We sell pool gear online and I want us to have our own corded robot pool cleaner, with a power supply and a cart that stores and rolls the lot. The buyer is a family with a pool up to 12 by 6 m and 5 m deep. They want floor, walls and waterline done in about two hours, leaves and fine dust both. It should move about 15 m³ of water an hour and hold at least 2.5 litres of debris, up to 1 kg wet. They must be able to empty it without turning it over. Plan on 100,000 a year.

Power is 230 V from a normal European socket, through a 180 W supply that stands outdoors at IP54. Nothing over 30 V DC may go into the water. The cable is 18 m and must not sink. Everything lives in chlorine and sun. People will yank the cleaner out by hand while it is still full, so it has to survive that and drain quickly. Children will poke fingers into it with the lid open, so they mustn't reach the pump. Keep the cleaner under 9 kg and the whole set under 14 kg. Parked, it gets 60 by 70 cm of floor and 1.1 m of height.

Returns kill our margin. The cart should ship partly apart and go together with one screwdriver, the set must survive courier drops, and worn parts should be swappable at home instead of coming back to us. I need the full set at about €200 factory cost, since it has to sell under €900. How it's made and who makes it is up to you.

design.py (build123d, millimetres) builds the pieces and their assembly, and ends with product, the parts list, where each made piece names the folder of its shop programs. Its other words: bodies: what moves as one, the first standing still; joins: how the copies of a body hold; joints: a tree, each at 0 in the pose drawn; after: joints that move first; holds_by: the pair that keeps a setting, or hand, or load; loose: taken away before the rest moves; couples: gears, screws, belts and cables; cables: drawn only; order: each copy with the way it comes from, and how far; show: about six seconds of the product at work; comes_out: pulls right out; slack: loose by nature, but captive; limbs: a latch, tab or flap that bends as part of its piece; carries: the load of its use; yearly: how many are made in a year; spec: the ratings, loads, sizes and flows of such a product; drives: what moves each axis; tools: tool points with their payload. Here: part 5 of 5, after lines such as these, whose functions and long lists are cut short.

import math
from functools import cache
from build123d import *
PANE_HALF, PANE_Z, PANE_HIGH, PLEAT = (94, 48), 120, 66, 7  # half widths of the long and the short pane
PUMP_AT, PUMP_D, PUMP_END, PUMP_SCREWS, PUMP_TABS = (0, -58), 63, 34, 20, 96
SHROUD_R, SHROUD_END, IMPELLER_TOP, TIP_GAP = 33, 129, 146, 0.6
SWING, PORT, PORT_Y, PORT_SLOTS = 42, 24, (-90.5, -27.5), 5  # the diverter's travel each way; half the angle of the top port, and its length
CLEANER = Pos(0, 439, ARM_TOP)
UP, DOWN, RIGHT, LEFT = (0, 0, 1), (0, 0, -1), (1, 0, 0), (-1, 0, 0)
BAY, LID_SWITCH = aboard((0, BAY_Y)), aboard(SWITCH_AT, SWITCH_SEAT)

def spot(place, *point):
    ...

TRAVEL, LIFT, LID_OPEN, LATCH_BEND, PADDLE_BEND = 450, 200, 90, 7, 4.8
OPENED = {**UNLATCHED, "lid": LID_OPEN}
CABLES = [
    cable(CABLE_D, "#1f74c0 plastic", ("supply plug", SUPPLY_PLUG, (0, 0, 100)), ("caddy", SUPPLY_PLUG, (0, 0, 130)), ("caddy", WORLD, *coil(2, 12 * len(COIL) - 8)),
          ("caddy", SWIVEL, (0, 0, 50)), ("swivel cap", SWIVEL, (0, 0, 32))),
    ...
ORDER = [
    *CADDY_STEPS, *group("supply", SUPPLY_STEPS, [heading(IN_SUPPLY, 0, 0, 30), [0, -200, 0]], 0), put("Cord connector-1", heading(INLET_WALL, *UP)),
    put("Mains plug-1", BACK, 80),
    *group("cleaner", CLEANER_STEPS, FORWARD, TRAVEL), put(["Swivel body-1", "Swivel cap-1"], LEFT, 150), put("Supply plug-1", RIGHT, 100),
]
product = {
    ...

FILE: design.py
    "drives": [
        {"joint": "tracks", "by": ["Gearmotor-1", "Gearmotor shaft-1"], "rated": 5, "peak": 10, "speed": 195},
        {"joint": "impeller", "by": ["Pump motor-1", "Pump shaft-1"], "rated": 0.25, "peak": 0.5, "speed": 16800},
        {"joint": "diverter", "by": ["Actuator-1", "Actuator shaft-1"], "rated": 0.5, "peak": 1, "speed": 60},
    ],
    "tools": [{"on": "Outer basket-1", "at": spot(BAY, 0, 0, PANE_Z), "payload_kg": 1}],
    # Rails. Mains, 100 to 250 V, 2 A: wall plug, cord, inlet, converter. 29 V, 6.2 A and 12.4 A for 3 s: converter, key board (T6.3 A fuse, shunt and switch; the
    # button, an overload or a silent data core opens it, and so stops all drives), socket, floating cable with its swivel, motor plug,
    # control board J1 and its T6.3 A fuse. It carries 5.3 A in running and 11.1 A with all drives at their limits; its plugs bear 13 A or more.
    # The floating cable has 2 x 1 mm2 and a data core of 0.14 mm2 in a jacket foamed to 0.5 g/cm3, which makes it lighter than water
    # The lid switch is in series with the data core, and the controller starts no drive before it hears the supply on it.
    # 5 V and 3.3 V, 30 mA, from regulators on that board: controller, gyroscope, status lamp. The 24 V motors run on pulses of the 29 V.
    # Pump motor, 4.2 A, held to 8.4 A by the controller's comparator: MOSFET and shunt, J2. Gearmotor, 1.3 A, held to 2.5 A: DRV8870, whose shunt tells the
    # controller of a stall, J3. Actuator, 0.15 A, and its position sensor: DRV8871 and an analogue input, J4.
    "cables": CABLES,
    "order": ORDER,
    "show": [
        {"light": True, "move": {"impeller": 1440, "diverter": SWING}, "seconds": 0.8},
        {"move": {"tracks": 141, "travel": OPENED["travel"], "impeller": 4320, "diverter": -SWING}, "seconds": 2, "steady": True},
        {"move": {"lid latch": PADDLE_BEND}, "seconds": 0.2},
        {"move": {"lid": LID_OPEN, "diverter": 0}, "seconds": 0.9},
        {"move": {"basket handle": 90}, "seconds": 0.5},
        {"move": {"basket lift": LIFT}, "seconds": 0.9},
        {"move": {"basket lift": 0}, "seconds": 0.7},
        {"move": {"basket handle": 0}, "seconds": 0.3},
        {"move": {"lid": 0}, "seconds": 0.6},
        {"move": {"lid latch": 0}, "seconds": 0.1},
        {"move": {"tracks": 0, "travel": 0, "impeller": 7200}, "seconds": 1.5, "steady": True},
    ],
    "carries": [{"on": ["Cable hook-1"], "newtons": 15}],
    "spec": {"size": [502, 593, 996], "grams": 12200, "volts": 230, "watts": 180, "ip": 54,
             # The cleaner, full of water, is heaved out by its handle at 2 g
             "loads": [{"on": "Surround-1", "newtons": 350, "way": list(UP), "at": spot(CLEANER, 0, -5, 271)}],
             "flows": [{"of": "water", "bar": 0.03, "in": spot(CLEANER, 20, PUMP_AT[1] - 10, SHROUD_END - 3), "out": spot(CLEANER, 5, -240, 252),
                        "open": {"diverter": 0}, "bore": 8}]},
}
